Hello,

We run contract warehouses, own every machine in them and pay for every repair. We want a mobile robot that drives round a standing pallet and wraps it in stretch film, with nothing fixed to the floor. We would take 150 a year at about EUR 9,000 each.

Loads start at 800 x 600 mm and stand up to 2.1 m high, including their 144 mm pallets. The film must lap over the top edge and grip the pallet too. Our rolls are 500 mm high, up to 280 mm across, on 76 mm cores, and weigh 20 kg. One metre off the roll should cover at least three metres of load.

We keep 1.6 m of floor clear round each pallet. Doors are 3.2 m high, and our mezzanines allow 500 kg. Trucks must be able to lift the robot on forks of 125 x 45 mm set at 320 mm centres.

One person walks it from pallet to pallet and should steer with no more than 60 N. If it runs flat, that person must be able to push it aside. People work close by: if it touches someone it must stop before its body reaches them, and whatever carries the film may not drop more than 100 mm if its lifting gear breaks. It must meet EN 415-6.

Our spares are for 24 V, with 1,050 W of motors in all. It should wrap 40 loads in an eight-hour shift and recharge overnight from an ordinary socket. The halls are dry and dusty. Our mechanics have hand tools, and want wear parts from trade stock.

We understand that you cut, form, machine, weld and paint in house, and buy castings, forgings, mouldings, extrusions, gears, rubber parts and electronics from regular suppliers.

Regards,
Fleet engineering

# The design

**What the halls ask for**

Three loads govern. The film carriage with a full roll comes to about 95 kg, or 930 N, and has to climb high enough to lap film over a 2.1 m load. The film needs heavy tension while it stretches but little at the load. The whole robot, about 460 kg with a roll, must roll, stop and stay upright with that carriage at the top.

**Finding the way round a load**

Scanners and a steering motor would follow any load, but they add a drive, software and parts that a depot mechanic can't mend. I let the load steer instead. A spring turns the front wheels to the right, towards the load, and a feeler wheel on an 860 mm arm pushes them back. The arm points 112 degrees round to the right from straight back, so the feeler leads the steering axis by 860 x cos 68° = 322 mm.

The spring has 88 coils of 3.4 mm wire, 30 mm outside: 81,500 x 3.4⁴ / (8 x 26.6³ x 88) = 0.82 N/mm. Running straight it is drawn out by 291 mm and pulls 239 N at a lever of 184 mm. That is 44 N m, or 136 N at the feeler.

**Walking it without fighting the spring**

The same 44 N m would cost the operator 98 N at a handle 0.45 m from the steering axis, well over the 60 N allowed. Unhooking the spring by hand would be unsafe. So its rear hook sits on a swing arm under the chassis, and a lever on the right side moves that arm through a crank and link. Set for travel, with the wheels straight, the spring is nearly slack: about 17 N at a lever of 70 mm. Set for wrapping, the crank rests 10 degrees past dead centre. An oil damper slows the arm if the lever is let go.

**One fixed mast**

A telescopic mast would pass lower doors, but 3.2 m doors don't need it. A fixed mast 2,650 mm high, with its beacon, reaches 2,833 mm. The roll's film stands from 84 to 584 mm above the floor at the bottom, so it covers the upper 60 mm of a pallet. With 1,830 mm of travel its top edge reaches 2,414 mm.

The mast is 260 x 240 mm, folded from 3 mm steel. Its shell weighs 902 x 3 x 2,359 mm x 7.85 g/cm³ = 50 kg; 5 mm sheet would add 33 kg, much of it high up, against the floor limit and against tipping.

**Lifting, and not falling**

A long screw would hold the carriage by itself, but costs more and collects dust. I use an 08B roller chain, which any depot can buy, on a 15-tooth sprocket driven by a 250 W worm gearmotor. It gives 1,000 N at 5 m/min against 930 N of weight, a thin margin, with 1,800 N at peak for starting. Friction acts all the way up, so the motor's heating over a shift is still to be worked out.

Four acetal rollers run on two V rails in the mast. The weight hangs about 0.22 m behind the chain, and the rollers stand 405 mm apart, so each pair sees 930 x 0.22 / 0.405 = 505 N along its axles, which the V grooves pass to double-row bearings; creep of the acetal is to be checked.

The trolley hangs on the lever of a catch. If the chain slackens, a spring throws a 14 mm pawl into two toothed racks. Their pitch is 40 mm; with the pawl's swing I expect a fall of 50 mm.

**Stretching with one motor**

A brake on the roll alone can't hold a steady threefold stretch, and two motors need two controllers. One 300 W gearmotor turns both rubber rollers: its 70-tooth pinion meshes with 100 teeth on the slow roller and 30 on the fast one. One metre becomes 3.33 m.

With 220 N between the rollers, 28 N before and 40 N after, the pinion needs 180 N x 33 mm x 70/30 less 192 N x 33 mm x 70/100 = 9.4 N m. The motor gives 12.6. A sprung dancer behind the rollers sets the motor's speed, so the load feels only a light pull.

Idlers on a hinged door swing in past the rollers and lay the film round them. With the door open the operator threads the film without weaving it between the rollers.

**Driving and stopping**

Two wheel motors would need matched controllers. A bought differential transaxle with one 500 W motor lets the rear wheels turn at different speeds. It gives 36 N m / 0.125 m = 288 N, against 460 x 9.81 x 0.02 = 90 N of rolling drag and at most 110 N from the film. The three motors add up to 1,050 W.

Two 12 V 120 Ah lead-acid batteries hold 2.9 kWh. Lithium would be lighter, but these 72 kg sit low and cheaply, where the tall mast wants weight.

A sprung steel hoop round the front trips the brake. At 40 m/min, 2.5 m/s² and 54 ms of delay, the robot needs 89 + 36 = 125 mm to stop. I therefore deliver it at 40 m/min, though the drive can do 90.

**Making 150 a year**

Castings or pressings would need tools that 150 sets can't pay for. Chassis, mast, covers and carriage are laser-cut, folded and welded steel, powder coated. The mast is folded as two halves, each still open to the press brake's punch. A 10 mm deck and a 6 mm floor plate, 59 mm apart, form the fork pockets and a stiff box in one.

On these weldments, machining is kept for threads and for places that need accuracy. The seats for motor and rollers are milled into the carriage's top plate in one set-up, because they fix the gears' centres. The gears are hobbed from C45. The film carriage's shafts are turned from free-cutting bar and zinc plated.

**Leads, assembly and repair**

The carriage's cable runs in an energy chain inside the mast. Tiller and bumper leads pass down a 10 mm bore in the steering shaft, so they twist instead of bending.

The swing arm with its lever, the steering and the transaxle go into the painted chassis first. The mast, with its lift already built in, stands on six M10 bolts; control gear, batteries and covers follow. Then comes the carriage, whose frame hangs on four M10 bolts, and last the tiller and feeler. Three hatches in the mast reach the chain's ends, the catch and the energy chain's bracket. The control gear sits on one plate behind the left door.

**Check against the brief**

- Smallest load, 800 x 600 mm: to be tested. I estimate that the body clears even 600 x 600 mm by 45 mm.
- Height: met, the film leaves the roll up to 314 mm above the top of a 2.1 m load, which leaves room for it to narrow.
- Pallet grip: to be tested. The film starts 60 mm down the pallet, but it narrows as it stretches.
- Film rolls: they fit as drawn, but a full 280 mm roll clears the left rear tyre by only about 6 mm; the tolerances on that gap must be summed before release.
- Film yield: to be tested. The gears give 3.33 m per metre, but slip and spring-back may take 10% before it falls under three; if they take more, the gear ratio must change.
- Clear floor: met alongside the load, at 957 + 431 = 1,388 mm over feeler wheel and roll. The left bumper asked for below adds to that, so the corners are to be tested with it fitted.
- Doors: met, 2,833 mm.
- Mass: budget 400 kg; my sum by groups is nearer 440 kg. With a roll that makes 460 of the 500 allowed, before the second bumper: not shown until the parts are summed with it and the robot is weighed.
- Forks: the pockets fit, at 152 x 59 mm and 320 mm centres. Balance is to be tested: the centre of gravity lies close over the rear fork, so the roll comes off before lifting. A forgotten roll can tilt the robot but not tip it off: the pockets are closed below, so the front fork catches it after 59 - 45 = 14 mm of play, or 2.5 degrees over 320 mm. That catch is to be tested too, with a full roll on.
- Steering by hand: to be tested; I estimate 43 N from the spring at worst, at full left lock.
- Pushing when flat: to be tested. A T-handle holds the brake off, leaving 90 N of rolling drag plus the gears.
- Stopping on contact: missed in part. Ahead, 125 mm is needed, and I estimate at least 153 mm free before most of the nose. But running straight, less is free over the body's left 100 mm, of which the hoop leaves about 60 mm uncovered, and a full roll stands 61 mm further out. Before release, a second sprung bumper on the left, in the same safety loop, must reach out past the roll and trip well over 125 mm before body or roll arrives, and earlier still for bends. It has to clear the turning hoop and leave the front fork pocket open, and will take some of the 212 mm of floor left beside the load. The model doesn't have this second bumper yet.
- Fall: 50 mm expected, to be tested with a full roll.
- EN 415-6: to be assessed. The emergency stop and the bumper, door and trip switches share a two-channel safety loop.
- 24 V and 1,050 W: met, with 24 V motors of 500 + 250 + 300 W.
- Forty loads: to be tested. At 5 minutes and 400 W each they take 1.3 kWh, and waiting about 0.5.
- Overnight charge: to be tested. A day's 1.8 kWh is 75 Ah, or 5 h at the built-in charger's 15 A, plus losses and the slow end of the charge.
- Repair: mostly met. Chain, bearings, wheels and switchgear are trade parts; rubber rollers, the lift's acetal rollers, gears and the film hub, which brakes the roll and carries the core blade, come from us. To ask the buyer: may these four stay our parts if we keep them on the shelf, or is a redesign round catalogue parts worth its cost? Screws and circlips need only hand tools; whether the pressed-in bearings do is to be tried.
- Dust: not shown. Rubber lips and a casing shield lift and gears, but dust ratings for the bought electrics must still be specified.
- Price: not costed; parts and labour must be added up against EUR 9,000. Sprung steering, one film motor, lead-acid batteries and untooled sheet steel serve it.

Other trade-offs: the mast is tall for its track. With the carriage up I expect the robot to tip at 2.8 m/s² sideways, so the controller slows it in bends to stay within 0.9 m/s². This stays open until tested, with braking in a bend. The feeler finds a side only up to about 60 mm off, so the operator has to park with it on the load.

design.py (build123d, millimetres) builds the pieces and their assembly, and ends with product, the parts list, where each made piece names the folder of its shop programs. Its other words: bodies: what moves as one, the first standing still; joins: how the copies of a body hold; joints: a tree, each at 0 in the pose drawn; stops: copies that meet at the end of a range; loops: pins that close a linkage; couples: gears, screws, belts and cables; followers: pushed along until they touch; rolls: how it runs on the floor; springs: their two ends; cables: drawn only; order: each copy with the way it comes from, and how far; show: about six seconds of the product at work; along: threaded on before the wire is fixed; carries: the load of its use; yearly: how many are made in a year; spec: the ratings, loads, sizes and flows of such a product; drives: what moves each axis; tools: tool points with their payload. Part 1 of 7:

FILE: design.py
"""Mobile pallet stretch wrapping robot. x points to the rear, y to the robot's right, z up; x = 0 is the rear axle."""
import math
from functools import cache

from build123d import *


# ---- Chassis
HALF_W = 370  # half the body's width, and the radius of the nose
NOSE_X = -480  # centre of the round nose
TAIL_X = 110
DECK_Z, DECK_T = 275, 10  # top of the deck
BELLY_Z, BELLY_T = 200, 6  # underside of the fork pockets' floor
WALL_T = 5  # skirts, nose band and cross walls
SKIRT_X, SKIRT_Z = -495, 15
POCKETS_X, POCKET_W = (-655, -335), 152  # front edges of the two fork pockets
ARCH_R, ARCH_FOOT_X = 138, -107
TAIL_HALF_W, TAIL_Z = 283, 60  # rear cross plate
LUG_X, LUG_SCREW_Z = -382, 287  # hood screws
MOTOR_CABLE_HOLE, MOTOR_CABLE_D = (-102, -205), 48

# ---- Traction: a bought differential transaxle under the mast
WHEEL_D, WHEEL_W, RIM_D = 250, 80, 182
AXLE_Z = WHEEL_D / 2
WHEEL_Y = 292  # inner face of a rear tyre
HUB_FROM, HUB_TO = 4, 64  # the wheel's hub, from that face
HALF_SHAFT_D, END_WASHER_D, END_WASHER_T, HUB_SCREWS = 25, 40, 4, [(0, -16), (0, 16)]
AXLE_END_Y, AXLE_PAD_Y, AXLE_PAD_Z, AXLE_BOLT_X = 285, 250, 160, 38
SADDLE_L, SADDLE_W, SADDLE_T = 150, 50, 8
TRACTION_MOTOR = (-100, 10)  # x and z of its axis, from the axle's
BRAKE_YS, BRAKE_PIN_D = (-178, -140), 12

# ---- Hand release of the traction brake: a T-handle behind the left cabinet pulls the brake's lever through a Bowden cable
RELEASE_Y, RELEASE_LEVER, RELEASE_SWING, RELEASE_STROKE = -190, 80, 22, 30
RELEASE_Z = AXLE_Z + TRACTION_MOTOR[1] + RELEASE_LEVER - 1  # the wire under the deck
RELEASE_LUG_X, RELEASE_LUG_W, ADJUSTER_L, RELEASE_HOLE_X = -25, 24, 18, 50
HANDLE_Y, HANDLE_Z, HANDLE_BAR, HANDLE_DEEP = -335, 650, 60, 50
CONDUIT_D, CONDUIT_BEND, WIRE_D, WIRE_BORE = 6, 48, 1.5, 3

# ---- Batteries, 12 V 120 Ah each
BATTERY = (175, 410, 230)
BATTERY_X = -506  # where the two meet
BATTERY_POLE_Y, POLE_H, POLE_FUSE = 165, 12, 24  # the main fuse is as high as it is wide
TRAY_T, STRAP_T, STRAP_W, STRAP_Y, STRAP_FOOT = 2, 3, 30, 100, 32
TRAY_H = 36
FOAM_T, FOAM_SQUEEZED = 6, 4  # lines each strap and the tray's flanges, and takes up the 2 by which a battery's case may be off

# ---- Hood, side cabinets and centre cover
HOOD_T, HOOD_END_X, HOOD_END_Z, HOOD_SLOPE = 1.5, -328, 658, 8
TROUGH_HALF_W, TROUGH_Z = 155, 620
PULL_X, PULL_Z, PULL_L, PULL_H, PULL_SCREW = -418, 490, 118, 38, 52
PULL_POCKET = (90, 24)
CABINET_T, CABINET_W, CABINET_FOOT = 2, 210, 32
CABINET_X0, CABINET_X1 = -325, 100
CABINET_ROOF = [(CABINET_X1, 690), (65, 722), (-125, 705), (CABINET_X0, 660)]
CABINET_Y = TROUGH_HALF_W + CABINET_T + CABINET_W / 2  # middle of a cabinet's shell
CABINET_SCREWS = [(x, y) for x in (CABINET_X0 + 21, CABINET_X1 - 21) for y in (-70, 70)]
CABINET_GAP = (-272, 60, 445)  # opening toward the mast: from x, to x, up to z
LEAD_HOLE_Z, LEAD_HOLE_D = 555, 54  # battery leads
DOOR_Z = DECK_Z + 3
HINGE_D, HINGE_L, HINGE_ZS, HINGE_CLIP = 10, 50, (340, 620), 0.3  # a clip so far above each socket keeps the door on
HINGE_X, HINGE_Y = CABINET_X1 + HINGE_D / 2, HALF_W - CABINET_T - HINGE_D / 2
LATCH_X, LATCH_Z, LATCH_W, LATCH_H, LATCH_PIN = -278, 430, 36, 136, 95  # its barrel; the pin above it keeps it upright
LATCH_REACH, LATCH_PLAY = 24, 0.5  # from the door's face to the tongue, and from the tongue to its keeper
LEDGE_W, LEDGE_T = 24, 5
COVER_SCREWS = [(x, y) for x in (-290, -196, 60) for y in (-143, 143)]
INLET_Y, INLET_Z, INLET_SCREW, INLET_HOLE = 60, 660, 18, (27.5, 31.5)  # from the right cabinet's middle
ISOLATOR_Y, ISOLATOR_Z, ISOLATOR_DEEP = -215, 660, 48  # battery switch in the left cabinet's rear wall
EARTH_X, EARTH_Y, EARTH_Z, EARTH_LUGS_T = 40, 330, 470, 2.4  # earth screws on the deck and under the inlet, on spots left bare

# ---- Control gear in the left cabinet
GEAR_PLATE, GEAR_PLATE_T, POST_D, POST_L = (-298, 88, 345, 645), 4, 14, 14
GEAR_POSTS = [(-285, 365), (-285, 625), (72, 465), (72, 625)]
GEAR_Y = -(TROUGH_HALF_W + CABINET_T + POST_L + GEAR_PLATE_T)  # the plate's face
DIN_X, DIN_Z, DIN_L = -100, 588, 350
PLC_X, SAFETY_X, STABILISER_X, TERMINALS_X = -190, -108, -72, 4
PLC, SAFETY_RELAY, STABILISER, TERMINAL_ROW = (130, 90, 75, 14), (22.5, 96, 100, 4), (40, 90, 90, 4), (106, 90, 66, 20)  # width, height, depth, terminals in a row
DRIVE_Z, DRIVE_H = 478, 80
TRACTION_DRIVE_X, TRACTION_DRIVE, SMALL_DRIVE_XS, SMALL_DRIVE = -190, (140, 55), (-68, 18), (70, 45)  # width and depth; lift, then film
LOW_ROW_Z, CONTACTOR_X, FUSE_X, BOARD_X = 380, -228, -130, -10
CONTACTOR, FUSE, LUG_OUT = (50, 50, 70), (80, 56, 35), 8  # a fixing hole lies so far beside its case
BOARD, BOARD_T, BOARD_STANDOFF = (120, 60), 1.6, 8
BOARD_HOLES = [(x, y) for x in (-55, 55) for y in (-25, 25)]
BOARD_TERMINALS = {"supply": (-38, 22), "inputs": (10, 22), "brake": (-34, -22), "beacon": (0, -22), "sounder": (34, -22)}
CHARGER_AT, CHARGER = (-160, 305), (200, 100, 62)

# ---- Mast
MAST_X, MAST_L, MAST_HALF_W, MAST_BEVEL, MAST_T = -20, 260, 120, 25, 3
MAST_TOP, CAP_T, FOOT_T = 2650, 6, 10
MAST_Z, CAP_Z = DECK_Z + FOOT_T, MAST_TOP - CAP_T
MAST_IN = MAST_HALF_W - MAST_T
SLOT_HALF_W, SLOT_LIP_GAP, SLOT_LIP_W = 20, 6, 32  # rubber lips keep fingers out of the slot
FOOT_HALF_W, FOOT_X0 = 150, -180
FOOT_BOLTS = [(x, y) for x in (-112, 76) for y in (-137, 137)] + [(-166, -75), (-166, 75)]
MAST_CABLE_HOLE = (-55, 335, 54)  # y, z and diameter, in the front wall
HATCH_Y, HATCH_ZS, HATCH, HATCH_COVER = -23, (490, 755, 1710), (120, 200), (134, 240, 2)  # in the front wall: two for the chain's ends, the catch and the left rollers' bolts, one for the energy chain
HATCH_SCREWS = [(y, z) for y in (-47, 47) for z in (-110, 110)]
CAP_SCREW_XS, CAP_SCREW_Z, CAP_SLOT = (-78, 0), 2632, 7
STRIP_X, STRIP_SCREW_ZS, STRIP_T = 63, (1017, 2000, 2603), 6
STRIP_LUG, STRIP_LUG_SCREWS = (25, 82, 18), [(34, -108), (74, -108)]  # from x, to x and width; the switch strip hangs from the cap by it
SOUNDER_FLANGE_T = 2
SOUNDER_Z, SOUNDER_FRAME, SOUNDER, SOUNDER_SCREW = 2320, (122, 104), (70, 78), 45
BEACON_AT, BEACON_D, BEACON_SEAM_Z, BEACON_SLOTS = (-91, -72), 68, 40, (12, 5, 4)  # width, depth and number of its sound slots
BOX_W, BOX_H, BOX_DEEP, BOX_Z, BOX_T, BOX_LIP = 255, 450, 98, 1488, 2, 19
BOX_SCREWS = [(x, z) for x in (-70, 15) for z in (-190, 190)]
BOX_CABLE_HOLE, BOX_JUNCTION_Z = (-72, -60, 40), -118
PANEL_T = 2
PANEL_Y = -(MAST_HALF_W + BOX_DEEP + PANEL_T)
PANEL_SCREWS = [(x, z) for x in (-116, 116) for z in (-210, 0, 210)]
SCREEN_Z, SCREEN_BEZEL, SCREEN_BODY, SCREEN_GLASS = 106, (220, 158), (204, 144), (154, 86)
GAUGE_AT, SELECTOR_AT, STOP_AT = (-47, -28), (-47, -91), (0, -185)
BUTTONS_AT = [(47, -28), (47, -91), (-47, -146), (47, -146)]  # yellow, blue, green, red

# ---- Lift: 08B chain, V rails and trolley inside the mast
LIFT_TRAVEL = 1830
CHAIN_PITCH, CHAIN_LINKS, SPROCKET_TEETH = 12.7, 362, 15
CHAIN_ROLLER, CHAIN_PIN, CHAIN_INSIDE, CHAIN_W, CHAIN_H = 8.51, 4.45, 7.75, 15, 11.8
SPROCKET_R = CHAIN_PITCH / 2 / math.sin(math.pi / SPROCKET_TEETH)
CHAIN_RUN = (CHAIN_LINKS - SPROCKET_TEETH) / 2 * CHAIN_PITCH
LIFT_Z = 355  # the drive shaft
IDLER_Z = LIFT_Z + CHAIN_RUN
ANCHOR_PINS, ANCHOR_T = (15, 26), 6  # the chain's two end pins, in pitches above the drive shaft
ANCHOR_X, ANCHOR_ZS = MAST_X + SPROCKET_R, [LIFT_Z + k * CHAIN_PITCH for k in ANCHOR_PINS]
CATCH_X, CATCH_Z, CATCH_W, CATCH_SWING, CATCH_PIVOT_D, CATCH_GAP = 80, ANCHOR_ZS[1], 24, 21, 10, 8  # anti-fall catch: the trolley hangs on its lever
PAWL_R, PAWL_ANGLE, PAWL_D, PAWL_L = 45, -93, 14, 60
CATCH_SPRING_X, CATCH_SPRING = 38, dict(wire=2, outer=16, active_coils=18, free_length=70, fitted_length=110)  # 132 N, and 82 with the pawl in the racks
RACK_Y, RACK_T, RACK_TIP_X, RACK_ROOT_X, RACK_PITCH, RACK_TEETH, RACK_Z = 22, 6, 88, 101, 40, 46, CATCH_Z - 55  # the top of the lowest tooth
LIFT_SHAFT_D, LIFT_SHAFT_Y0, LIFT_SHAFT_Y1, LIFT_KEY_YS = 20, -168, 266, (10.5, 215)
PAD, PAD_T, PAD_BORE = (150, 120), 10, 72
PAD_Y = MAST_HALF_W + PAD_T
GEARBOX_BOLTS, UNIT_BOLT_X, GEARBOX_Y = [(x, z) for x in (-62, 62) for z in (-42, 42)], 45, 215
FORK_GAP, FORK_T, FORK_RISE, BRIDGE_L, BRIDGE_T, TENSION_X = 24, 5, 55, 82, 10, 22
RAIL_X, RAIL_LEG, RAIL_T = 36, 25, 3
RAIL_Y = MAST_IN - (RAIL_LEG + RAIL_T) / math.sqrt(2)  # the ridge
ROLLER_D, ROLLER_W, ROLLER_GROOVE_R, ROLLER_ZS = 60, 26, 21, (345, 750)
ROLLER_Y = RAIL_Y - ROLLER_GROOVE_R - 0.1
ROLLER_BEARING, ROLLER_BEARING_AT, SPACER_D, SPACER_NOSE, SPACER_BORE = (12, 32, 15.9), 5, 24, 18, 12.2
ROLLER_SETTING, NUT_BAR_W, NUT_BAR_T = 2, 24, 10  # the left rollers slide so far each way, to suit the welded mast; their bolts go into one tapped bar
TROLLEY_X, TROLLEY_T, TROLLEY_HALF_W, WEB_T = 52, 12, 97, 10
BUFFER_H, BUFFER_Y = 20, 50
TROLLEY_Z0, TROLLEY_Z1 = MAST_Z + BUFFER_H, CAP_Z - BUFFER_H - LIFT_TRAVEL
WEB_Z0, WEB_Z1 = 330, 625
CARRIAGE_BOLTS = [(y, z) for y in (-32, 60) for z in (355, 605)]
LIMIT_X, LIMIT_ZS, LIMIT_SCREW = 75, (TROLLEY_Z1 - 16, TROLLEY_Z1 - 16 + LIFT_TRAVEL), 6
RISER_X, RISER_Y, RISER_D = 87, -80, 22  # the limit switches' leads come up through deck and foot
CARRIAGE_CABLE_D, SADDLE_REACH, CLIMB_Y, LEAD_SADDLE_Z = 11, 14, 20, 2590
CARRIER_XS, CARRIER_ZS, CARRIER_Y = (-110, 0), (1580, 665), 95  # fixed and moving end of the energy chain, which hangs along the right wall
CARRIER_END, CARRIER_REACH, CARRIER_SCREW, CARRIER_ARM_T = (20, 40, 37), MAST_IN - CARRIER_Y, 10, 4

# ---- Film carriage, at the bottom of its travel
BACK_X, BACK_T, BACK_FLANGE = 152, 4, 26
BACK_Y1 = 190  # the back ends short of the dancer, which stands in the open
CARRIAGE_X1, CARRIAGE_Y0, CARRIAGE_Y1 = 338, -144, 271
BASE_Z, BASE_T = 55, 8  # top of the base plate
TOP_Z, TOP_T = 650, 10  # underside of the top plate
BLOCK_X, BLOCK_YS = 169, (-127, 20, 170)  # screws of the top plate
CASING_Z0, CASING_Z1, CASING_T, CASING_PLAY = 648, 745, 1.5, 0.2
CASING_X = (BACK_X + CARRIAGE_X1) / 2
CASING_CABLE, PHOTOCELL_X, PHOTOCELL_Z, EDGE_THREAD = (0, 722), 300, 707, 12
CASING_FRONT_SCREW_Y = 205
MODULE, PINION_TEETH, SLOW_TEETH, FAST_TEETH, BACKLASH = 1.5, 70, 100, 30, 0.15  # the pinion drives both; 100 : 30 gives 233 % stretch
GEAR_Z, GEAR_HUB, GEAR_FACE, GEAR_BORE = 668, 10, 15, 16
GEAR_GUARD_YS, GEAR_GUARD_Z, GEAR_GUARD_FOOT, GEAR_GUARD_XS = (-80, 197), 705, 16, (235, 275)  # its walls, its top, its feet and their screws
TIE_X, TIE_YS, TIE_GAP, TIE_HOLE = 262, (-55, 60, 175), 16, 5  # pairs of holes for the ties of the leads that lie on it
GATE_AT, GATE_X0, GATE_X1, GATE_Y0, GATE_Z1, GATE_T = (312, 188), 258, 335, -136, 640, 3  # the threading door
ROLLER_LINE, FAST_FROM_HINGE, ROLLER_SPACING = 70, 88, 110  # both rollers stand in line with the door's hinge, so that its idlers swing in past them
FAST_AT, SLOW_AT = (Vector(*GATE_AT) - Vector(r, 0).rotate(Axis.Z, ROLLER_LINE) for r in (FAST_FROM_HINGE, FAST_FROM_HINGE + ROLLER_SPACING))
TO_SLOW, TO_FAST = (MODULE * (PINION_TEETH + teeth) / 2 for teeth in (SLOW_TEETH, FAST_TEETH))
MOTOR_AT = SLOW_AT + Vector(TO_SLOW, 0).rotate(Axis.Z, ROLLER_LINE + math.degrees(math.acos((TO_SLOW**2 + ROLLER_SPACING**2 - TO_FAST**2) / (2 * TO_SLOW * ROLLER_SPACING))))
MOTOR_D, MOTOR_L, MOTOR_PILOT, MOTOR_BOLT_R, SEAT_PLAY = 72, 230, 45, 30, 0.05  # the seats of motor and cups in the top plate fix the gears' centres
STRETCH_D, STRETCH_Z, STRETCH_L, CORE_D, CORE_T = 66, 79, 526, 54, 4
PLUG_D, PLUG_L, PLUG_PRESS, NECK_D = 48, 25, 0.06, 26  # the journals are pressed into the bored tube, up to a shoulder
END_PLAY = 1  # of rollers, door and dancer under the top plate
STRETCH_BEARING = (20, 42, 12)  # 6004
CUP_D, CUP_FLANGE_D, CUP_FLANGE_T, CUP_BOLT_R = 50, 72, 5, 30
IDLER_D, IDLER_BORE, IDLER_L, IDLER_RISE, IDLER_BEARING, IDLER_SHAFT_D = 32, 24, 526, 2, (10, 26, 8), 14
EXIT_STUB_D = 9  # the bearings slip over the exit shaft's ends to their seats
ARM_T, ARM_GAP, ROD_D, HINGE_SPACER_D = 6, 17, 12, 20  # arms of door and dancer, on two upright rods
ARM_ZS = (BASE_Z + ARM_GAP - END_PLAY, TOP_Z - ARM_GAP - ARM_T)
IDLER_SPAN = ARM_ZS[1] - ARM_ZS[0] - ARM_T
GATE_SPINE_X, GATE_SWING, GATE_STOP_REACH, GATE_SCREW_AT = 300, 125, 40, (306, 84)
# The film wraps the slow roller by 165 degrees and the fast one by 130: at a friction of 0.8, 22 N before them and 36 N behind hold the 220 N between them
GATE_IDLERS = [(238, -124), (200, -36), (233, 65)]  # the first stands out past the door's edge, which the film off a roll of 280 clears by 8
ENTRY_FINGER_Y = -112
KNOB_Y, KNOB_Z, KNOB_BAR, GATE_SENSOR_AT = -112, 522, 70, (316, -118)
KEEPER_AT, KEEPER_D, KEEPER_L = (311, -90), 16, 142  # the film pushes the door against it with about 280 N
PIVOT_TUBE = (25, 2)  # keeps the two arms of door and dancer from twisting
STOP_PIN_D, STOP_PIN_L = 12, 42
GATE_STOP_AT = Vector(*GATE_AT) + Vector(GATE_X1 - GATE_AT[0] + STOP_PIN_D / 2, -GATE_STOP_REACH).rotate(Axis.Z, GATE_SWING)  # the open door lies on it
# With the door open the film is laid over the rollers, passed by the door's hinge, and taken round dancer and exit idler from the carriage's open right end
DANCER_AT, DANCER_ARM, DANCER_REST, DANCER_SWING, DANCER_BUSH_D = Vector(174, 250), 80, 75, 30, 14  # the film swings it clockwise
DANCER_STOP_R, DANCER_TAIL, DANCER_TAIL_ANGLE, DANCER_SENSOR_R, DANCER_SENSOR_ANGLE = 30, 55, -110, 40, -75  # the angles are from the arm at rest
DANCER_STOP_AT = DANCER_AT + Vector(DANCER_STOP_R, 0).rotate(Axis.Z, DANCER_REST + DANCER_TAIL_ANGLE - DANCER_SWING / 2)
DANCER_SENSOR_AT = DANCER_AT + Vector(DANCER_SENSOR_R, 0).rotate(Axis.Z, DANCER_REST + DANCER_SENSOR_ANGLE)
# When the film parts, the spring throws the dancer back, and its lower arm lands on a rubber buffer
DANCER_BUFFER, DANCER_BUFFER_R, DANCER_BUFFER_Z = (30, 20, 8, 10), 55, ARM_ZS[0] + ARM_T / 2  # diameter, height, thread and length of its stud; where it meets the arm
DANCER_OVERRUN = 10  # the stop's slot runs on so far past the rest, for the buffer's stroke
# The lengths of the dancer's and the steering's spring run between the middles of the hooks' wires, which bear on the far sides of the posts' grooves
DANCER_SPRING = dict(wire=3, outer=20, active_coils=26, free_length=112, fitted_length=129)  # 110 to 290 N, for 40 to 110 N in the film; the panel sets the angle that is kept
SPRING_POST_D, POST_GROOVE_D, DANCER_PULL, SPRING_Z = 12, 8, Vector(1, 0).rotate(Axis.Z, 35), 616
DANCER_HOOK = (POST_GROOVE_D + DANCER_SPRING["wire"]) / 2  # beyond the middle of each post
DANCER_POST_AT = DANCER_AT + Vector(DANCER_TAIL, 0).rotate(Axis.Z, DANCER_REST + DANCER_TAIL_ANGLE)
DANCER_ANCHOR_AT = DANCER_POST_AT + DANCER_PULL * (DANCER_SPRING["fitted_length"] - 2 * DANCER_HOOK)
EXIT_AT, EXIT_EAR = (312, 322), 26  # a fixed idler behind the dancer, so that the film's way to the load doesn't alter its reading
JUNCTION_SCREW, LEAD_D = 30, 14
CARRIAGE_BLOCK_AT, CARRIAGE_BLOCK, MOTOR_LEAD_AT = (235, -115), (80, 30, 22), (171, -97)
BACK_SADDLE_ZS, MOTOR_SADDLE_AT = (450, 130), (90, 385)  # clamps on the back, which keep the leads of motor and trip switches off the film
TRIP_Z, TRIP_T, TRIP_TRAVEL = 30, 2, 13  # top of the trip plate under the whole base: 2 of its travel open a switch, and the lift stops in 6 more
TRIP_HANGERS, HANGER_D = [(172, -125), (170, 160), (270, 332), (318, -215)], 8
TRIP_SWITCHES, TRIP_SWITCH = [(275, -200), (245, 200)], (30, 20, 15)
SPINDLE_AT, SPINDLE_D, SPINDLE_L, SPINDLE_EAR = (270, -291), 20, 325, 48
DISC_D, DISC_T, FILM_FLANGE_D, FILM_FLANGE_H = 92, 5, 88, 24
FILM_HUB_D, FILM_HUB_H, CONE_D, CONE_H, CONE_PIN = 75, 80, 72, 70, 12  # for a 76 mm film core
HUB_SPRING = dict(wire=3, outer=28, active_coils=4, free_length=43, fitted_length=28)  # 200 N brake the hub on its disc: 28 to 45 N in the film
HUB_POCKET_D, HUB_RELIEF_D, HUB_WASHER = 32, 60, (20.1, 28, 2)
BLADE_T, BLADE_BEND, BLADE_FOOT, BLADE_THREAD, BLADE_SCREWS = 1.5, 2.5, (17, 34, 26), 12, [(23, 10), (15, 19)]  # the foot lies on the hub between two radii, and is so wide
BLADE_EDGE, BLADE_BEVEL = [(41, -28), (41, -22), (BLADE_FOOT[1], -BLADE_BEND)], 20  # radius, and height from the hub's top: it cuts 3 into the core, behind a ramp of 20 degrees
BLADE_SLOT = (6, 14, 32)  # width, depth and length of the slot in the hub's side, in which the blade stands

# ---- Steering, in its own frame: running straight, about the steering axis
STEER_X, STEER_ANGLE = -800, 45  # the spring holds it against a rubber buffer on the right; the left stop lies as far the other way
FRONT_D, FRONT_W, FRONT_TRAIL, FRONT_Y, FRONT_HUB, FRONT_AXLE_D, FRONT_AXLE_BAR = 180, 45, 40, 60, 55, 20, 25
FORK_Z, FORK_PLATE_T, CHEEK_Y, CHEEK_T, CHEEK_NOSE = 184, 12, 45.7, 8, 34
TAPER_BEARING, TAPER_CUP, HEAD_BEARING = (30, 62, 17.25), 14, (25, 47, 12)  # 30206 and 6005
HEAD_D, HEAD_BORE, HEAD_Z0, HEAD_Z1, COLLAR_D, COLLAR_Z, CABLE_BORE = 76, 42, 199, 330, 40, 209, 10
CAGE_ROOM, SEAL_W = (55, 3), 7  # diameter and depth behind the 30206's cup; a seal 40 x 62 runs on the collar below it
STEER_STOP_R, STEER_STOP_D, STEER_OVERRUN = 70, 14, 4  # the stop's slot runs on so far to the right, for the buffer's stroke
STEER_SENSOR_R, STEER_SENSOR_ANGLE, SENSOR_ACCESS_D = 108, -25, 30  # a socket reaches the sensor's nut through the deck
STEER_SENSOR_AT = Vector(STEER_X, 0) + Vector(STEER_SENSOR_R, 0).rotate(Axis.Z, STEER_SENSOR_ANGLE)
# Let go, the steering brings up to 19 J from straight and 55 from left lock: the buffer gives 14 and 22, and the arm sees 860 N m at most of the 1200 that it bears
STEER_BUFFER, STEER_BUFFER_R, STEER_BUFFER_Z = (50, 50, 10, 22), 385, 172  # diameter, height, thread and length of its stud; where it meets the feeler arm
STRIKER, BUFFER_BRACKET, BUFFER_BRACKET_T = (60, 48, 6), (76, 60, 52), 6  # width, height and thickness; width, depth and height
SPRING_PIN_AT, SPRING_PIN_ZS, SPRING_PIN_D, SPRING_GROOVE, SPRING_GROOVE_D = (126, 134), (156, 158), 16, 9, 10
STEERING_WIRE, SPRING_EAR_W = 3.4, 54
PIVOT_X, PIVOT_Z, PIVOT_D, PIVOT_HEAD_D, PIVOT_BUSH_D, PIVOT_SHIM, TILLER_DOWN = -120, 150, 16, 22, 18, 1, 60
POST, POST_WALL, POST_R, POST_BELOW = (40, 80), 2, 4, 45
KNEE_Z, NECK_LEAN, NECK_L, HEAD_T, HEAD_SCREW = 660, 40, 445, 2, 12
TILLER_FOOT_T, TILLER_FOOT_Z, TILLER_FOOT_Y = 4, 293, 40.2
LOOP_D, LOOP_WALL, LOOP_BEND, LOOP_REACH, LOOP_DROP, LOOP_LEAN, LOOP_BELOW = 16, 1.5, 28, 185, 100, 18, 14
TILLER_BUTTON_Y = 19
STRUT_EYE, STRUT_BASE, STRUT_FLOOR, STUD_D, STUD_L, EYE_T = (-135, 88), (102, 135), 6, 12, 14, 8  # gas spring
TILLER_BAR_D, TILLER_BAR_BELOW, TILLER_SENSOR_AT, CHEEK_LEAD_AT, POST_LEAD_AT = 14, 40, (-104, 171), (-48, 168), (-15, 174)
TILLER_BAR_AT = Vector(PIVOT_X, PIVOT_Z) + Vector((POST[0] + TILLER_BAR_D) / 2, -TILLER_BAR_BELOW).rotate(Axis.Z, TILLER_DOWN)
GUARD_X, GUARD_R, GUARD_Z0, GUARD_Z1, GUARD_T, GUARD_PLATE_T = 135, 318, 35, 137, 3, 8
GUARD_FROM, GUARD_SWEEP, GUARD_KINK, GUARD_FLAT = 15, 90, 20, 85
GUARD_SCREWS, FORK_TAIL, FORK_TAIL_T = [(x, y) for x in (138, 164) for y in (-28, 28)], (125, 177), 8
LIP_T, LIP_Z0, LIP_Z1 = 3, 12, 60
HOOP_T, HOOP_Z, HOOP_H, HOOP_BRACKET_T = 1.2, 50, 90, 4
HOOP_MOVES = [165, (620, -28), 10, (390, -57), 10, (240, -68), 156]
HOOP_SCREWS = [(s, z) for s in (15, 55) for z in (22, 68)]  # from each end of the hoop, and above its lower edge
FEELER_ANGLE, FEELER_REACH, FEELER_D, FEELER_W, FEELER_Z, FEELER_HUB = 112, 860, 320, 90, 50, 75  # it leads by 320 and finds a side up to 60 off; the body clears a 600 x 600 load by 45
ARM, ARM_WALL, ARM_R, ARM_START, ARM_KNEE, ARM_RISE, ARM_HIGH_Z = (30, 50), 3, 5, 142, 480, 60, 335
ARM_FLANGE, ARM_FLANGE_T, ARM_BOLTS = (135, 240, 50), 8, [(155, -36), (155, 36), (222, -36), (222, 36)]
TONGUE_ROOT = 85  # half the width to which the fork plate's tongue flares: a step of 800 N on the arm's knee gives 105 MPa in it
ARM_LOW_Z = FORK_Z - ARM_FLANGE_T - ARM[0] / 2
BOSS_L, BOSS_W, BOSS_H, STEM_D, STEM_PLAY, STEM_BAR, FEELER_LIFT = 40, ARM[1], 70, 25, 0.15, 30, 100
SWITCH_RS, SWITCH_SCREW, SWITCH_H, SWITCH_PAD_T, FORK_JUNCTION_X = (270, 350), 10, 31, 5, -42  # bumper switches under the feeler arm, and their terminal block
CORD_ANGLES, CORD_HOLE = (23, 48), 4  # where their cords hold the hoop, along its middle arc

# ---- Mode lever on the right side, set for wrapping: its crank and link swing the arm that carries the steering spring's rear hook
SWING_AT, SWING_R, SWING_WRAP = Vector(-630, -80), 465, -32  # the swing arm's pivot under the belly plate; radius and angle of the hook
ELBOW_R, ELBOW_ANGLE, SWING_WIDTHS = 120, -40, (60, 44)  # the link's pin, its angle from the hook; the arm's width before and behind it
SWING_Z, SWING_T, SWING_HUB_D, SWING_HUB_L = 190, 8, 36, 32  # arm and crank lie at one height
MODE_AT, MODE_SWING, OVER_CENTRE = Vector(-360, 400), 155, 10  # for wrapping the crank stands so far past its dead centre
CRANK_R, CRANK_W, CRANK_EYE_D, CRANK_STOP_R, LINK_W, LINK_T = 85, 28, 40, 65, 28, 5
MODE_BUSH, LINK_BUSH = (20, 23, 11.5, 30, 1.5), (12, 14, 7, 20, 1)  # ISO 3547: bore, outside, length, flange and its thickness
JOURNAL_PLAY, CLIP_PLAY, PLUG_WELD = 0.03, 0.2, 3  # a pin ends so far under the top of its plate, and its weld is dressed flush
MODE_LUG_W, MODE_LUG_T, MODE_LUG_ZS, MODE_SLOT = 40, 10, (BELLY_Z, 260), (-472, -345, 174, BELLY_Z)  # crank and link pass through the slot in the skirt
LEVER_D, LEVER_WALL, LEVER_BEND, LEVER_RISE, LEVER_REACH, LEVER_H = 25, 2.5, 50, 130, 250, 300
LEVER_SPIGOT_D, LEVER_SPIGOT_L, LEVER_PIN = 19.7, 50, (8, 24, 1.5)  # ISO 8752: diameter, length and wall
MODE_SENSOR_ALONG = 160  # on the arm, from its elbow
# If the lever is let go past its dead centre, an oil damper lets the swing arm run gently onto its stop
DAMPER_D, DAMPER_STROKE, DAMPER_CLOSED, DAMPER_NECK = 22, 80, 145, 16
DAMPER_R, DAMPER_SPARE, DAMPER_POST_D = 55, 4, 16  # its stud on the arm, toward the elbow; the stroke that is left when set for wrapping

UP, DOWN, REAR, FRONT, RIGHT, LEFT = (0, 0, 1), (0, 0, -1), (1, 0, 0), (-1, 0, 0), (0, 1, 0), (0, -1, 0)
SIDES = (-1, 1)  # left, right
CUT = Mode.SUBTRACT
PRESS, FIRM_PRESS = 0.01, 0.04  # interference of a ball bearing's ring in metal; of a taper cup, a bush, or a ring in plastic
SHOULDER_SCREWS = {8: (13, 5.5, 4, 6, 11), 10: (16, 7, 5, 8, 13)}  # ISO 7379: head, its height, key, thread, its length
PITCH = {3: 0.5, 4: 0.7, 5: 0.8, 6: 1, 8: 1.25, 10: 1.5, 12: 1.75, 20: 2.5}
CLEAR = {3: 3.4, 4: 4.5, 5: 5.5, 6: 6.6, 8: 9, 10: 11, 12: 13}
KEYS = {16: (5, 5, 3, 16), 20: (6, 6, 3.5, 25), 25: (8, 7, 4, 40)}  # DIN 6885 A by shaft: width, height, depth in the shaft, length
WELD_NUTS = {4: (9, 3.5, 6), 6: (11, 5, 8)}  # DIN 929: flats, height, hole for the pilot
CIRCLIPS = {8: (7.6, 0.8), 12: (11.5, 1), 16: (15.2, 1), 20: (19, 1.2)}  # DIN 471: groove, thickness
CAM_RISE = 12  # of the cams that the analogue sensors of steering and dancer read


# ======== Features that many pieces share

def at(x, y, z, way=UP, across=None):
    """A place whose z axis points along way."""
    return Plane((x, y, z), x_dir=across or (RIGHT if abs(way[0]) > 0.9 else REAR), z_dir=way).location


def polar(r, angle, centre=(0, 0)):
    return (centre[0] + r * math.cos(math.radians(angle)), centre[1] + r * math.sin(math.radians(angle)))


def xy(v):
    return (v.X, v.Y)


def patch(x0, x1, y0, y1, mode=Mode.ADD, r=0):
    """A rectangle of the open sketch, by its edges."""
    with Locations(((x0 + x1) / 2, (y0 + y1) / 2)):
        if r:
            RectangleRounded(abs(x1 - x0), abs(y1 - y0), r, mode=mode)
        else:
            Rectangle(abs(x1 - x0), abs(y1 - y0), mode=mode)


def disc(d, *centres, mode=Mode.ADD):
    with Locations(*centres):
        Circle(d / 2, mode=mode)


def holes(d, *centres):
    disc(d, *centres, mode=CUT)


def outline(*corners, mode=Mode.ADD):
    turning = sum(a[0] * b[1] - a[1] * b[0] for a, b in zip(corners, corners[1:] + corners[:1]))
    Polygon(*(corners if turning > 0 else corners[::-1]), align=None, mode=mode)


def slot(a, b, width, mode=Mode.ADD):
    SlotCenterPoint(((a[0] + b[0]) / 2, (a[1] + b[1]) / 2), b, width, mode=mode)


def stop_slot(r, a0, a1, pin, centre=(0, 0)):
    """A curved slot, 2 wider than its pin, whose ends stop the pin at the angles a0 and a1."""
    short = math.degrees(1 / r)
    SlotArc(Edge.make_three_point_arc(*(polar(r, a, centre) for a in (a0 + short, (a0 + a1) / 2, a1 - short))), pin + 2, mode=CUT)


def sensor_cam(r, clear, covered):
    """A sector with a spiral rim, which moves across an M12 sensor at the radius r between the angles clear and covered."""
    rim = [polar(r + CAM_RISE * (k - 0.5), clear + (covered - clear) * k) for k in (-0.2, 0.5, 1.2)]
    add(Face(Wire([Edge.make_three_point_arc(*rim[::1 if covered > clear else -1]), Edge.make_line(rim[0], (0, 0)), Edge.make_line(rim[2], (0, 0))])))


def block(x0, x1, y0, y1, z0, z1, mode=Mode.ADD):
    with Locations(((x0 + x1) / 2, (y0 + y1) / 2, (z0 + z1) / 2)):
        Box(abs(x1 - x0), abs(y1 - y0), abs(z1 - z0), mode=mode)


def barrel(d, z0, z1, *places, mode=Mode.ADD):
    """A cylinder along the z axis of each place."""
    with Locations(*[(p if isinstance(p, Location) else Pos(*p)) * Pos(0, 0, (z0 + z1) / 2) for p in places or [(0, 0)]]):
        Cylinder(d / 2, abs(z1 - z0), mode=mode)


def drill(d, depth, *places):
    barrel(d, -depth, 0, *places, mode=CUT)


def tap_blind(d, depth, *places):
    """A tapped blind hole; its core is drilled three pitches deeper."""
    core, floor = (d - PITCH[d]) / 2, -depth - 3 * PITCH[d]
    hole = Solid.revolve(half_section((0, 0), (d, 0), (d, -depth), (2 * core, -depth), (2 * core, floor), (0, floor - 0.6 * core)), 360, Axis.Z)
    with Locations(*places):
        add(hole, mode=CUT)


def half_section(*corners):
    """The face that is revolved about z, through (diameter, z) corners."""
    return Face(Wire.make_polygon([(d / 2, 0, z) for d, z in corners]))


def stepped(z, *steps, lead=0.5, bore=False):
    """Half section of a shaft or a bore from z up, each step (diameter, up to z), with a lead-in on each edge that a mating piece passes."""
    corners, sign = [(0, z)], 1 if bore else -1
    for k, (d, top) in enumerate(steps):
        below, above = (steps[j][0] if 0 <= j < len(steps) else (math.inf if bore else 0) for j in (k - 1, k + 1))
        corners += [(d + 2 * sign * lead, z), (d, z + lead)] if lead and sign * (below - d) > 3.5 * lead else [(d, z)]
        corners += [(d, top - lead), (d + 2 * sign * lead, top)] if lead and sign * (above - d) > 3.5 * lead else [(d, top)]
        z = top
    return half_section(*corners, (0, z))


def turned(z, *steps, lead=0.5):
    revolve(stepped(z, *steps, lead=lead), Axis.Z)


def bored(z, *steps, lead=0.5):
    revolve(stepped(z, *steps, lead=lead, bore=True), Axis.Z, mode=CUT)


def keyseat(d, z):
    """The seat of a parallel key in a shaft along z, on its +x side."""
    extrude(key_outline(d, z), amount=d, dir=REAR, mode=CUT)


def key_outline(d, z):
    w, _, deep, length = KEYS[d]
    with BuildSketch(Plane.YZ.offset(d / 2 - deep)) as seat:
        with Locations((0, z)):
            SlotOverall(length, w, rotation=90)
    return seat.sketch


def keyway_top(d):
    return d / 2 + KEYS[d][1] - KEYS[d][2] + 0.3


def keyway(d, z0, z1):
    block(0, keyway_top(d), -KEYS[d][0] / 2, KEYS[d][0] / 2, z0, z1, CUT)


def walk(start, heading, t, moves):
    """(point, heading) at the start of a bent sheet's right face and after each move: a flat's length, or (inside radius, angle to the left)."""
    stations = [(Vector(*start), heading)]
    for move in moves:
        p, heading = stations[-1]
        if isinstance(move, tuple):
            centre = p + Vector(*polar(move[0] + t if move[1] > 0 else -move[0], heading + 90))
            stations.append((centre + (p - centre).rotate(Axis.Z, move[1]), heading + move[1]))
        else:
            stations.append((p + Vector(*polar(move, heading)), heading))
    return stations


def strip(start, heading, t, moves):
    """The section of that bent sheet, t thick."""
    stations = walk(start, heading, t, moves)
    rungs = [(p, p + Vector(*polar(t, a + 90))) for p, a in stations]
    edges = [Edge.make_line(*rungs[0]), Edge.make_line(*rungs[-1])]
    for move, (_, a), near, far in zip(moves, stations, rungs, rungs[1:]):
        edges += [Edge.make_tangent_arc(p, polar(1, a), q) if isinstance(move, tuple) else Edge.make_line(p, q) for p, q in zip(near, far)]
    return Face(Wire(edges))


def folded(t, r, *corners):
    """The section of a sheet whose right face runs through these corners, folded to the inside radius r."""
    legs = [Vector(*b) - Vector(*a) for a, b in zip(corners, corners[1:])]
    headings = [math.degrees(math.atan2(v.Y, v.X)) for v in legs]
    turns = [(b - a + 180) % 360 - 180 for a, b in zip(headings, headings[1:])]
    backs = [0, *((r + t if a > 0 else r) * math.tan(math.radians(abs(a) / 2)) for a in turns), 0]
    moves = [m for k, v in enumerate(legs) for m in [v.length - backs[k] - backs[k + 1], *[(r, a) for a in turns[k:k + 1]]]]
    return strip(corners[0], headings[0], t, moves)


def plain_plate(length, width, t, hole=0, centres=()):
    with BuildPart() as plate:
        with BuildSketch():
            Rectangle(length, width)
            if hole:
                holes(hole, *centres)
        extrude(amount=t)
    return plate.part


def bush(d, bore, length, lead=0.5):
    with BuildPart() as part:
        turned(0, (d, length), lead=lead)
        bored(0, (bore, length), lead=lead)
    return part.part


def box_bar(size, wall, r, length, mitres=(0, 0), drilled=()):
    """Box section along z; each mitre tilts an end's cut about y."""
    with BuildPart() as bar:
        with BuildSketch(Plane.XY.offset(-size[0])):
            RectangleRounded(*size, r)
            RectangleRounded(size[0] - 2 * wall, size[1] - 2 * wall, r - wall, mode=CUT)
        extrude(amount=length + 2 * size[0])
        for z, mitre, keep in zip((0, length), mitres, (Keep.TOP, Keep.BOTTOM)):
            split(bisect_by=Plane((0, 0, z), z_dir=(-math.tan(math.radians(mitre)), 0, 1)), keep=keep)
        for d, depth, places in drilled:
            drill(d, depth, *places)
    return bar.part


# ======== Chassis: one weldment

INSIDE_W = HALF_W - WALL_T
POCKET_Z0, POCKET_Z1 = BELLY_Z + BELLY_T, DECK_Z - DECK_T
STEP_X = POCKETS_X[0] + POCKET_W  # the skirts begin behind the front pocket
BELLY_END_X = POCKETS_X[1] + POCKET_W + WALL_T + 10
NOSE_WALL_X = POCKETS_X[0] - WALL_T
STRAP_SCREWS = [(BATTERY_X + s * (BATTERY[0] + STRAP_FOOT - 8), y) for y in (-STRAP_Y, STRAP_Y) for s in SIDES]
side_lugs = lambda size, x=0, y=0: [(x + s * (size[0] / 2 + LUG_OUT), y) for s in SIDES]
CHARGER_SCREWS = side_lugs(CHARGER, *CHARGER_AT)
bearing_of = lambda v: math.degrees(math.atan2(v.Y, v.X))
toward = lambda a, b: Pos(a) * Rot(0, 0, bearing_of(b - a))
ELBOW, SWING_TIP = Vector(*polar(ELBOW_R, ELBOW_ANGLE)), Vector(SWING_R, 0)  # on the swing arm
SWING_ARM = Pos(SWING_AT) * Rot(0, 0, SWING_WRAP)
CRANK = toward(MODE_AT, (SWING_ARM * Pos(ELBOW)).position) * Rot(0, 0, OVER_CENTRE)
LINK_ENDS = [(CRANK * Pos(CRANK_R, 0)).position, (SWING_ARM * Pos(ELBOW)).position]
LINK_L = (LINK_ENDS[1] - LINK_ENDS[0]).length
TO_CRANK = (CRANK * Pos(*polar(CRANK_R, -MODE_SWING))).position - SWING_AT  # with the lever set for travel
SWING_TRAVEL = bearing_of(TO_CRANK) - math.degrees(math.acos((ELBOW_R**2 + TO_CRANK.length**2 - LINK_L**2) / (2 * ELBOW_R * TO_CRANK.length))) - ELBOW_ANGLE
MODE_STOPS = [(CRANK * Pos(CRANK_STOP_R, (CRANK_W + STEER_STOP_D) / 2)).position,  # the crank's for wrapping, the arm's for travel
              (Pos(SWING_AT) * Rot(0, 0, SWING_TRAVEL) * toward((ELBOW + SWING_TIP) / 2, SWING_TIP) * Pos(0, (SWING_WIDTHS[1] + STEER_STOP_D) / 2)).position]
MODE_SENSOR_AT = (SWING_ARM * toward(ELBOW, SWING_TIP) * Pos(MODE_SENSOR_ALONG, 0)).position
DAMPER_STUD = polar(DAMPER_R, ELBOW_ANGLE)  # on the swing arm
DAMPER_STUD_AT = (SWING_ARM * Pos(*DAMPER_STUD)).position
DAMPER_HEADING = (SWING_WRAP + SWING_TRAVEL) / 2 + ELBOW_ANGLE + 90  # along the chord of the stud's arc
DAMPER_POST_AT = DAMPER_STUD_AT - Vector(*polar(DAMPER_CLOSED + DAMPER_SPARE, DAMPER_HEADING))


def chassis_plan(end_x):
    disc(2 * HALF_W, (NOSE_X, 0))
    patch(STEP_X, NOSE_X + HALF_W, -HALF_W, HALF_W, CUT)
    patch(STEP_X, end_x, -INSIDE_W, INSIDE_W)
    holes(HEAD_D + 0.4, (STEER_X, 0))


def make_deck():
    with BuildPart() as deck:
        with BuildSketch():
            chassis_plan(TAIL_X)
            holes(10, *FOOT_BOLTS)
            holes(6, *STRAP_SCREWS, *[(x, s * CABINET_Y + y) for s in SIDES for x, y in CABINET_SCREWS])
            holes(5, *CHARGER_SCREWS, (EARTH_X, EARTH_Y))
            holes(MOTOR_CABLE_D, MOTOR_CABLE_HOLE)
            holes(SENSOR_ACCESS_D, xy(STEER_SENSOR_AT), xy(MODE_SENSOR_AT))
            holes(RISER_D, (RISER_X, RISER_Y), (RELEASE_HOLE_X, RELEASE_Y))
        extrude(amount=DECK_T)
    return deck.part

def make_belly_plate():
    with BuildPart() as belly:
        with BuildSketch():
            chassis_plan(BELLY_END_X)
            stop_slot(STEER_STOP_R, -STEER_ANGLE - STEER_OVERRUN, STEER_ANGLE, STEER_STOP_D, (STEER_X, 0))
            holes(12, xy(STEER_SENSOR_AT), xy(MODE_SENSOR_AT))
            holes(MODE_BUSH[0] + 0.3, xy(SWING_AT))
            holes(STEER_STOP_D + 0.3, *map(xy, MODE_STOPS))
            holes(DAMPER_POST_D + 0.3, xy(DAMPER_POST_AT))
        extrude(amount=BELLY_T)
    return belly.part


def make_nose_band():
    half = math.degrees(math.acos((NOSE_X - POCKETS_X[0]) / INSIDE_W))
    with BuildPart() as band:
        with BuildSketch():
            add(strip(polar(HALF_W, 180 - half), 270 - half, WALL_T, [(INSIDE_W, 2 * half)]))
        extrude(amount=POCKET_Z1 - POCKET_Z0)
    return band.part


def make_skirt():
    with BuildPart() as skirt:
        with BuildSketch():
            outline((SKIRT_X, SKIRT_Z), (ARCH_FOOT_X, SKIRT_Z), (ARCH_FOOT_X, AXLE_Z), (TAIL_X, AXLE_Z), (TAIL_X, DECK_Z), (STEP_X, DECK_Z), (STEP_X, BELLY_Z), (SKIRT_X, BELLY_Z))
            holes(2 * ARCH_R, (0, AXLE_Z))
            patch(POCKETS_X[1], POCKETS_X[1] + POCKET_W, POCKET_Z0, POCKET_Z1, CUT)
        extrude(amount=WALL_T)
    return skirt.part


def make_right_skirt():
    with BuildPart() as skirt:
        add(make_skirt())
        with BuildSketch():
            patch(*MODE_SLOT, r=3)
        extrude(amount=WALL_T, mode=CUT)
    return skirt.part


def make_pocket_wall():
    return plain_plate(2 * INSIDE_W, POCKET_Z1 - POCKET_Z0, WALL_T)


def make_nose_wall():
    return plain_plate(2 * math.floor(math.sqrt(INSIDE_W ** 2 - (NOSE_X - NOSE_WALL_X) ** 2)), POCKET_Z1 - POCKET_Z0, WALL_T)


def make_tail_plate():
    return plain_plate(2 * TAIL_HALF_W, POCKET_Z1 - TAIL_Z, WALL_T)


def make_axle_saddle():
    high = POCKET_Z1 - AXLE_PAD_Z
    with BuildPart() as saddle:
        with BuildSketch(Plane.XZ):
            add(folded(SADDLE_T, 10, (-SADDLE_L / 2, high), (-SADDLE_L / 2, 0), (SADDLE_L / 2, 0), (SADDLE_L / 2, high)))
        extrude(amount=SADDLE_W / 2, both=True)
        drill(8, SADDLE_T, *[at(s * AXLE_BOLT_X, 0, 0, DOWN) for s in SIDES])
    return saddle.part


def make_head_tube():
    """Seats of the seal and the taper roller bearing below and the ball bearing above."""
    length, shoulder = HEAD_Z1 - HEAD_Z0, COLLAR_Z + TAPER_BEARING[2] - HEAD_Z0
    with BuildPart() as tube:
        turned(0, (HEAD_D, length), lead=1)
        bored(0, (TAPER_BEARING[1] - FIRM_PRESS, shoulder), (CAGE_ROOM[0], shoulder + CAGE_ROOM[1]), (HEAD_BORE, length - HEAD_BEARING[2]), (HEAD_BEARING[1] - PRESS, length))
    return tube.part


def make_hood_lug():
    return plain_plate(30, 2 * (LUG_SCREW_Z - DECK_Z), WALL_T, 5, [(0, 0)])


def make_release_lug():
    """Hangs under the deck; the Bowden cable's adjuster screws into it."""
    with BuildPart() as lug:
        with BuildSketch():
            patch(-RELEASE_LUG_W / 2, RELEASE_LUG_W / 2, 0, POCKET_Z1 - RELEASE_Z)
            disc(RELEASE_LUG_W, (0, 0))
            holes(6, (0, 0))
        extrude(amount=WALL_T)
    return lug.part


def make_spring_pin():
    with BuildPart() as pin:
        turned(0, (SPRING_PIN_D, SPRING_GROOVE - 3), (SPRING_GROOVE_D, SPRING_GROOVE + 3), (SPRING_PIN_D, 36))
    return pin.part


def make_buffer_bracket():
    """A channel that hangs under the belly plate; the steering buffer stands on its web."""
    wide, deep, high = BUFFER_BRACKET
    with BuildPart() as bracket:
        with BuildSketch(Plane.XZ.offset(STEER_BUFFER_Z - BELLY_Z)):
            add(folded(BUFFER_BRACKET_T, BUFFER_BRACKET_T, (wide / 2, -deep), (wide / 2, 0), (-wide / 2, 0), (-wide / 2, -deep)))
        extrude(amount=high)
        drill(CLEAR[STEER_BUFFER[2]], BUFFER_BRACKET_T, (0, 0))
    return bracket.part


def make_battery_tray():
    half = BATTERY[1] / 2 + FOAM_SQUEEZED + TRAY_T
    with BuildPart() as tray:
        with BuildSketch(Plane.YZ):
            add(folded(TRAY_T, 2, (-half, TRAY_H), (-half, 0), (half, 0), (half, TRAY_H)))
        extrude(amount=BATTERY[0], both=True)
    return tray.part


def make_battery_strap():
    half, high = BATTERY[0] + FOAM_SQUEEZED + STRAP_T, BATTERY[2] + TRAY_T + FOAM_SQUEEZED
    with BuildPart() as strap:
        with BuildSketch(Plane.XZ):
            add(folded(STRAP_T, 3, (-half - STRAP_FOOT, 0), (-half, 0), (-half, high), (half, high), (half, 0), (half + STRAP_FOOT, 0)))
        extrude(amount=STRAP_W / 2, both=True)
        drill(CLEAR[6], STRAP_T, *[at(x - BATTERY_X, 0, 0, DOWN) for x, _ in STRAP_SCREWS[:2]])
    return strap.part


def make_end_washer():
    """Two screws make it turn with a wheel's hub, so that no drag reaches the bolt."""
    with BuildPart() as washer:
        turned(0, (END_WASHER_D, END_WASHER_T))
        bored(0, (CLEAR[10], END_WASHER_T))
        barrel(CLEAR[4], 0, END_WASHER_T, *HUB_SCREWS, mode=CUT)
    return washer.part


# ======== Hood, cabinets and centre cover

HOOD_TOP = Plane((HOOD_END_X, 0, HOOD_END_Z), x_dir=(math.cos(math.radians(HOOD_SLOPE)), 0, math.sin(math.radians(HOOD_SLOPE))),
                 z_dir=(-math.sin(math.radians(HOOD_SLOPE)), 0, math.cos(math.radians(HOOD_SLOPE))))  # the roof's underside
TROUGH_L = (HOOD_END_Z - TROUGH_Z + HOOD_T) / math.sin(math.radians(HOOD_SLOPE))  # along the roof, from its rear edge to the fold
PULL_SCREWS_X = (PULL_X - PULL_SCREW, PULL_X + PULL_SCREW)


def make_hood_wall():
    side = HOOD_END_X - NOSE_X
    with BuildPart() as wall:
        with BuildSketch(Plane.XY.offset(DECK_Z)):
            add(strip((HOOD_END_X, HALF_W), 180, HOOD_T, [side, (HALF_W - HOOD_T, 180), side]))
        extrude(amount=HOOD_END_Z - DECK_Z + 1)
        split(bisect_by=HOOD_TOP, keep=Keep.BOTTOM)
        with BuildSketch(Plane.XZ):
            with Locations((PULL_X, PULL_Z)):
                SlotOverall(PULL_POCKET[0] + 1, PULL_POCKET[1] + 1)
            disc(2.2, *[(x, PULL_Z) for x in PULL_SCREWS_X])
            disc(CLEAR[5], (LUG_X, LUG_SCREW_Z))
        extrude(amount=HALF_W, both=True, mode=CUT)
    return wall.part


def make_hood_roof():
    """In the roof's own plane; the trough's floor is a tongue, folded down to the level."""
    slant = 1 / math.cos(math.radians(HOOD_SLOPE))
    nose, root = (NOSE_X - HOOD_END_X) * slant, -TROUGH_L - 6
    with BuildPart() as roof:
        with BuildSketch():
            with Locations((nose, 0)):
                Ellipse(HALF_W * slant, HALF_W)
            patch(nose, HALF_W, -HALF_W, HALF_W, CUT)
            patch(nose, 0, -HALF_W, HALF_W)
            patch(root, 0, -TROUGH_HALF_W, TROUGH_HALF_W, CUT)
        extrude(amount=HOOD_T)
        with BuildSketch(Plane.XZ):
            add(folded(HOOD_T, 1.5, (root, 0), (-TROUGH_L, 0), polar(TROUGH_L / slant, -HOOD_SLOPE, (-TROUGH_L, 0))))
        extrude(amount=TROUGH_HALF_W - HOOD_T, both=True)
    return roof.part


def make_trough_side():
    tip = HOOD_END_X - TROUGH_L * math.cos(math.radians(HOOD_SLOPE)) - 5
    top = lambda x: HOOD_END_Z + HOOD_T + (x - HOOD_END_X) * math.tan(math.radians(HOOD_SLOPE))
    with BuildPart() as side:
        with BuildSketch():
            outline((tip, TROUGH_Z - 7), (HOOD_END_X, TROUGH_Z - 7), (HOOD_END_X, top(HOOD_END_X)), (tip, top(tip)))
        extrude(amount=HOOD_T)
    return side.part


def cabinet_shell(inlet):
    with BuildPart() as shell:
        with BuildSketch(Plane.XZ):
            add(folded(CABINET_T, 2, (CABINET_X1 - CABINET_FOOT, DECK_Z), (CABINET_X1, DECK_Z), *CABINET_ROOF, (CABINET_X0, DECK_Z), (CABINET_X0 + CABINET_FOOT, DECK_Z)))
        extrude(amount=CABINET_W / 2, both=True)
        drill(CLEAR[6], CABINET_T, *[at(x, y, DECK_Z, DOWN) for x, y in CABINET_SCREWS])
        if inlet:  # IEC 60320 C14 with fuse drawer
            wide, high = (size / 2 for size in INLET_HOLE)
            block(CABINET_X1 - CABINET_T, CABINET_X1, INLET_Y - wide, INLET_Y + wide, INLET_Z - high, INLET_Z + high, CUT)
            drill(CLEAR[3], CABINET_T, *[at(CABINET_X1, INLET_Y + s * INLET_SCREW, INLET_Z, REAR) for s in SIDES])
            drill(CLEAR[5], CABINET_T, at(CABINET_X1, EARTH_Y - CABINET_Y, EARTH_Z, REAR))
        else:
            drill(LEAD_HOLE_D, CABINET_T, at(CABINET_X0, 0, LEAD_HOLE_Z, FRONT))
            drill(22.3, CABINET_T, at(CABINET_X1, ISOLATOR_Y + CABINET_Y, ISOLATOR_Z, REAR))
            drill(12.3, CABINET_T, at(CABINET_X1, HANDLE_Y + CABINET_Y, HANDLE_Z, REAR))
    return shell.part


def make_left_cabinet():
    return cabinet_shell(inlet=False)


def make_right_cabinet():
    return cabinet_shell(inlet=True)


def make_cabinet_wall():
    with BuildPart() as wall:
        with BuildSketch():
            outline((CABINET_X0, DECK_Z), (CABINET_X1, DECK_Z), *CABINET_ROOF)
            patch(CABINET_GAP[0], CABINET_GAP[1], DECK_Z - 20, CABINET_GAP[2], CUT, r=10)
        extrude(amount=CABINET_T)
    return wall.part


def make_cabinet_door():
    rear = HINGE_X + 2
    with BuildPart() as door:
        with BuildSketch():
            outline((CABINET_X0, DOOR_Z), (rear, DOOR_Z), (rear, CABINET_ROOF[0][1] - 6), *CABINET_ROOF[1:])
            holes(22.3, (LATCH_X, LATCH_Z))
            holes(6.3, (LATCH_X, LATCH_Z + LATCH_PIN))
        extrude(amount=CABINET_T)
    return door.part


def make_latch_keeper():
    return plain_plate(22, 50, WALL_T)
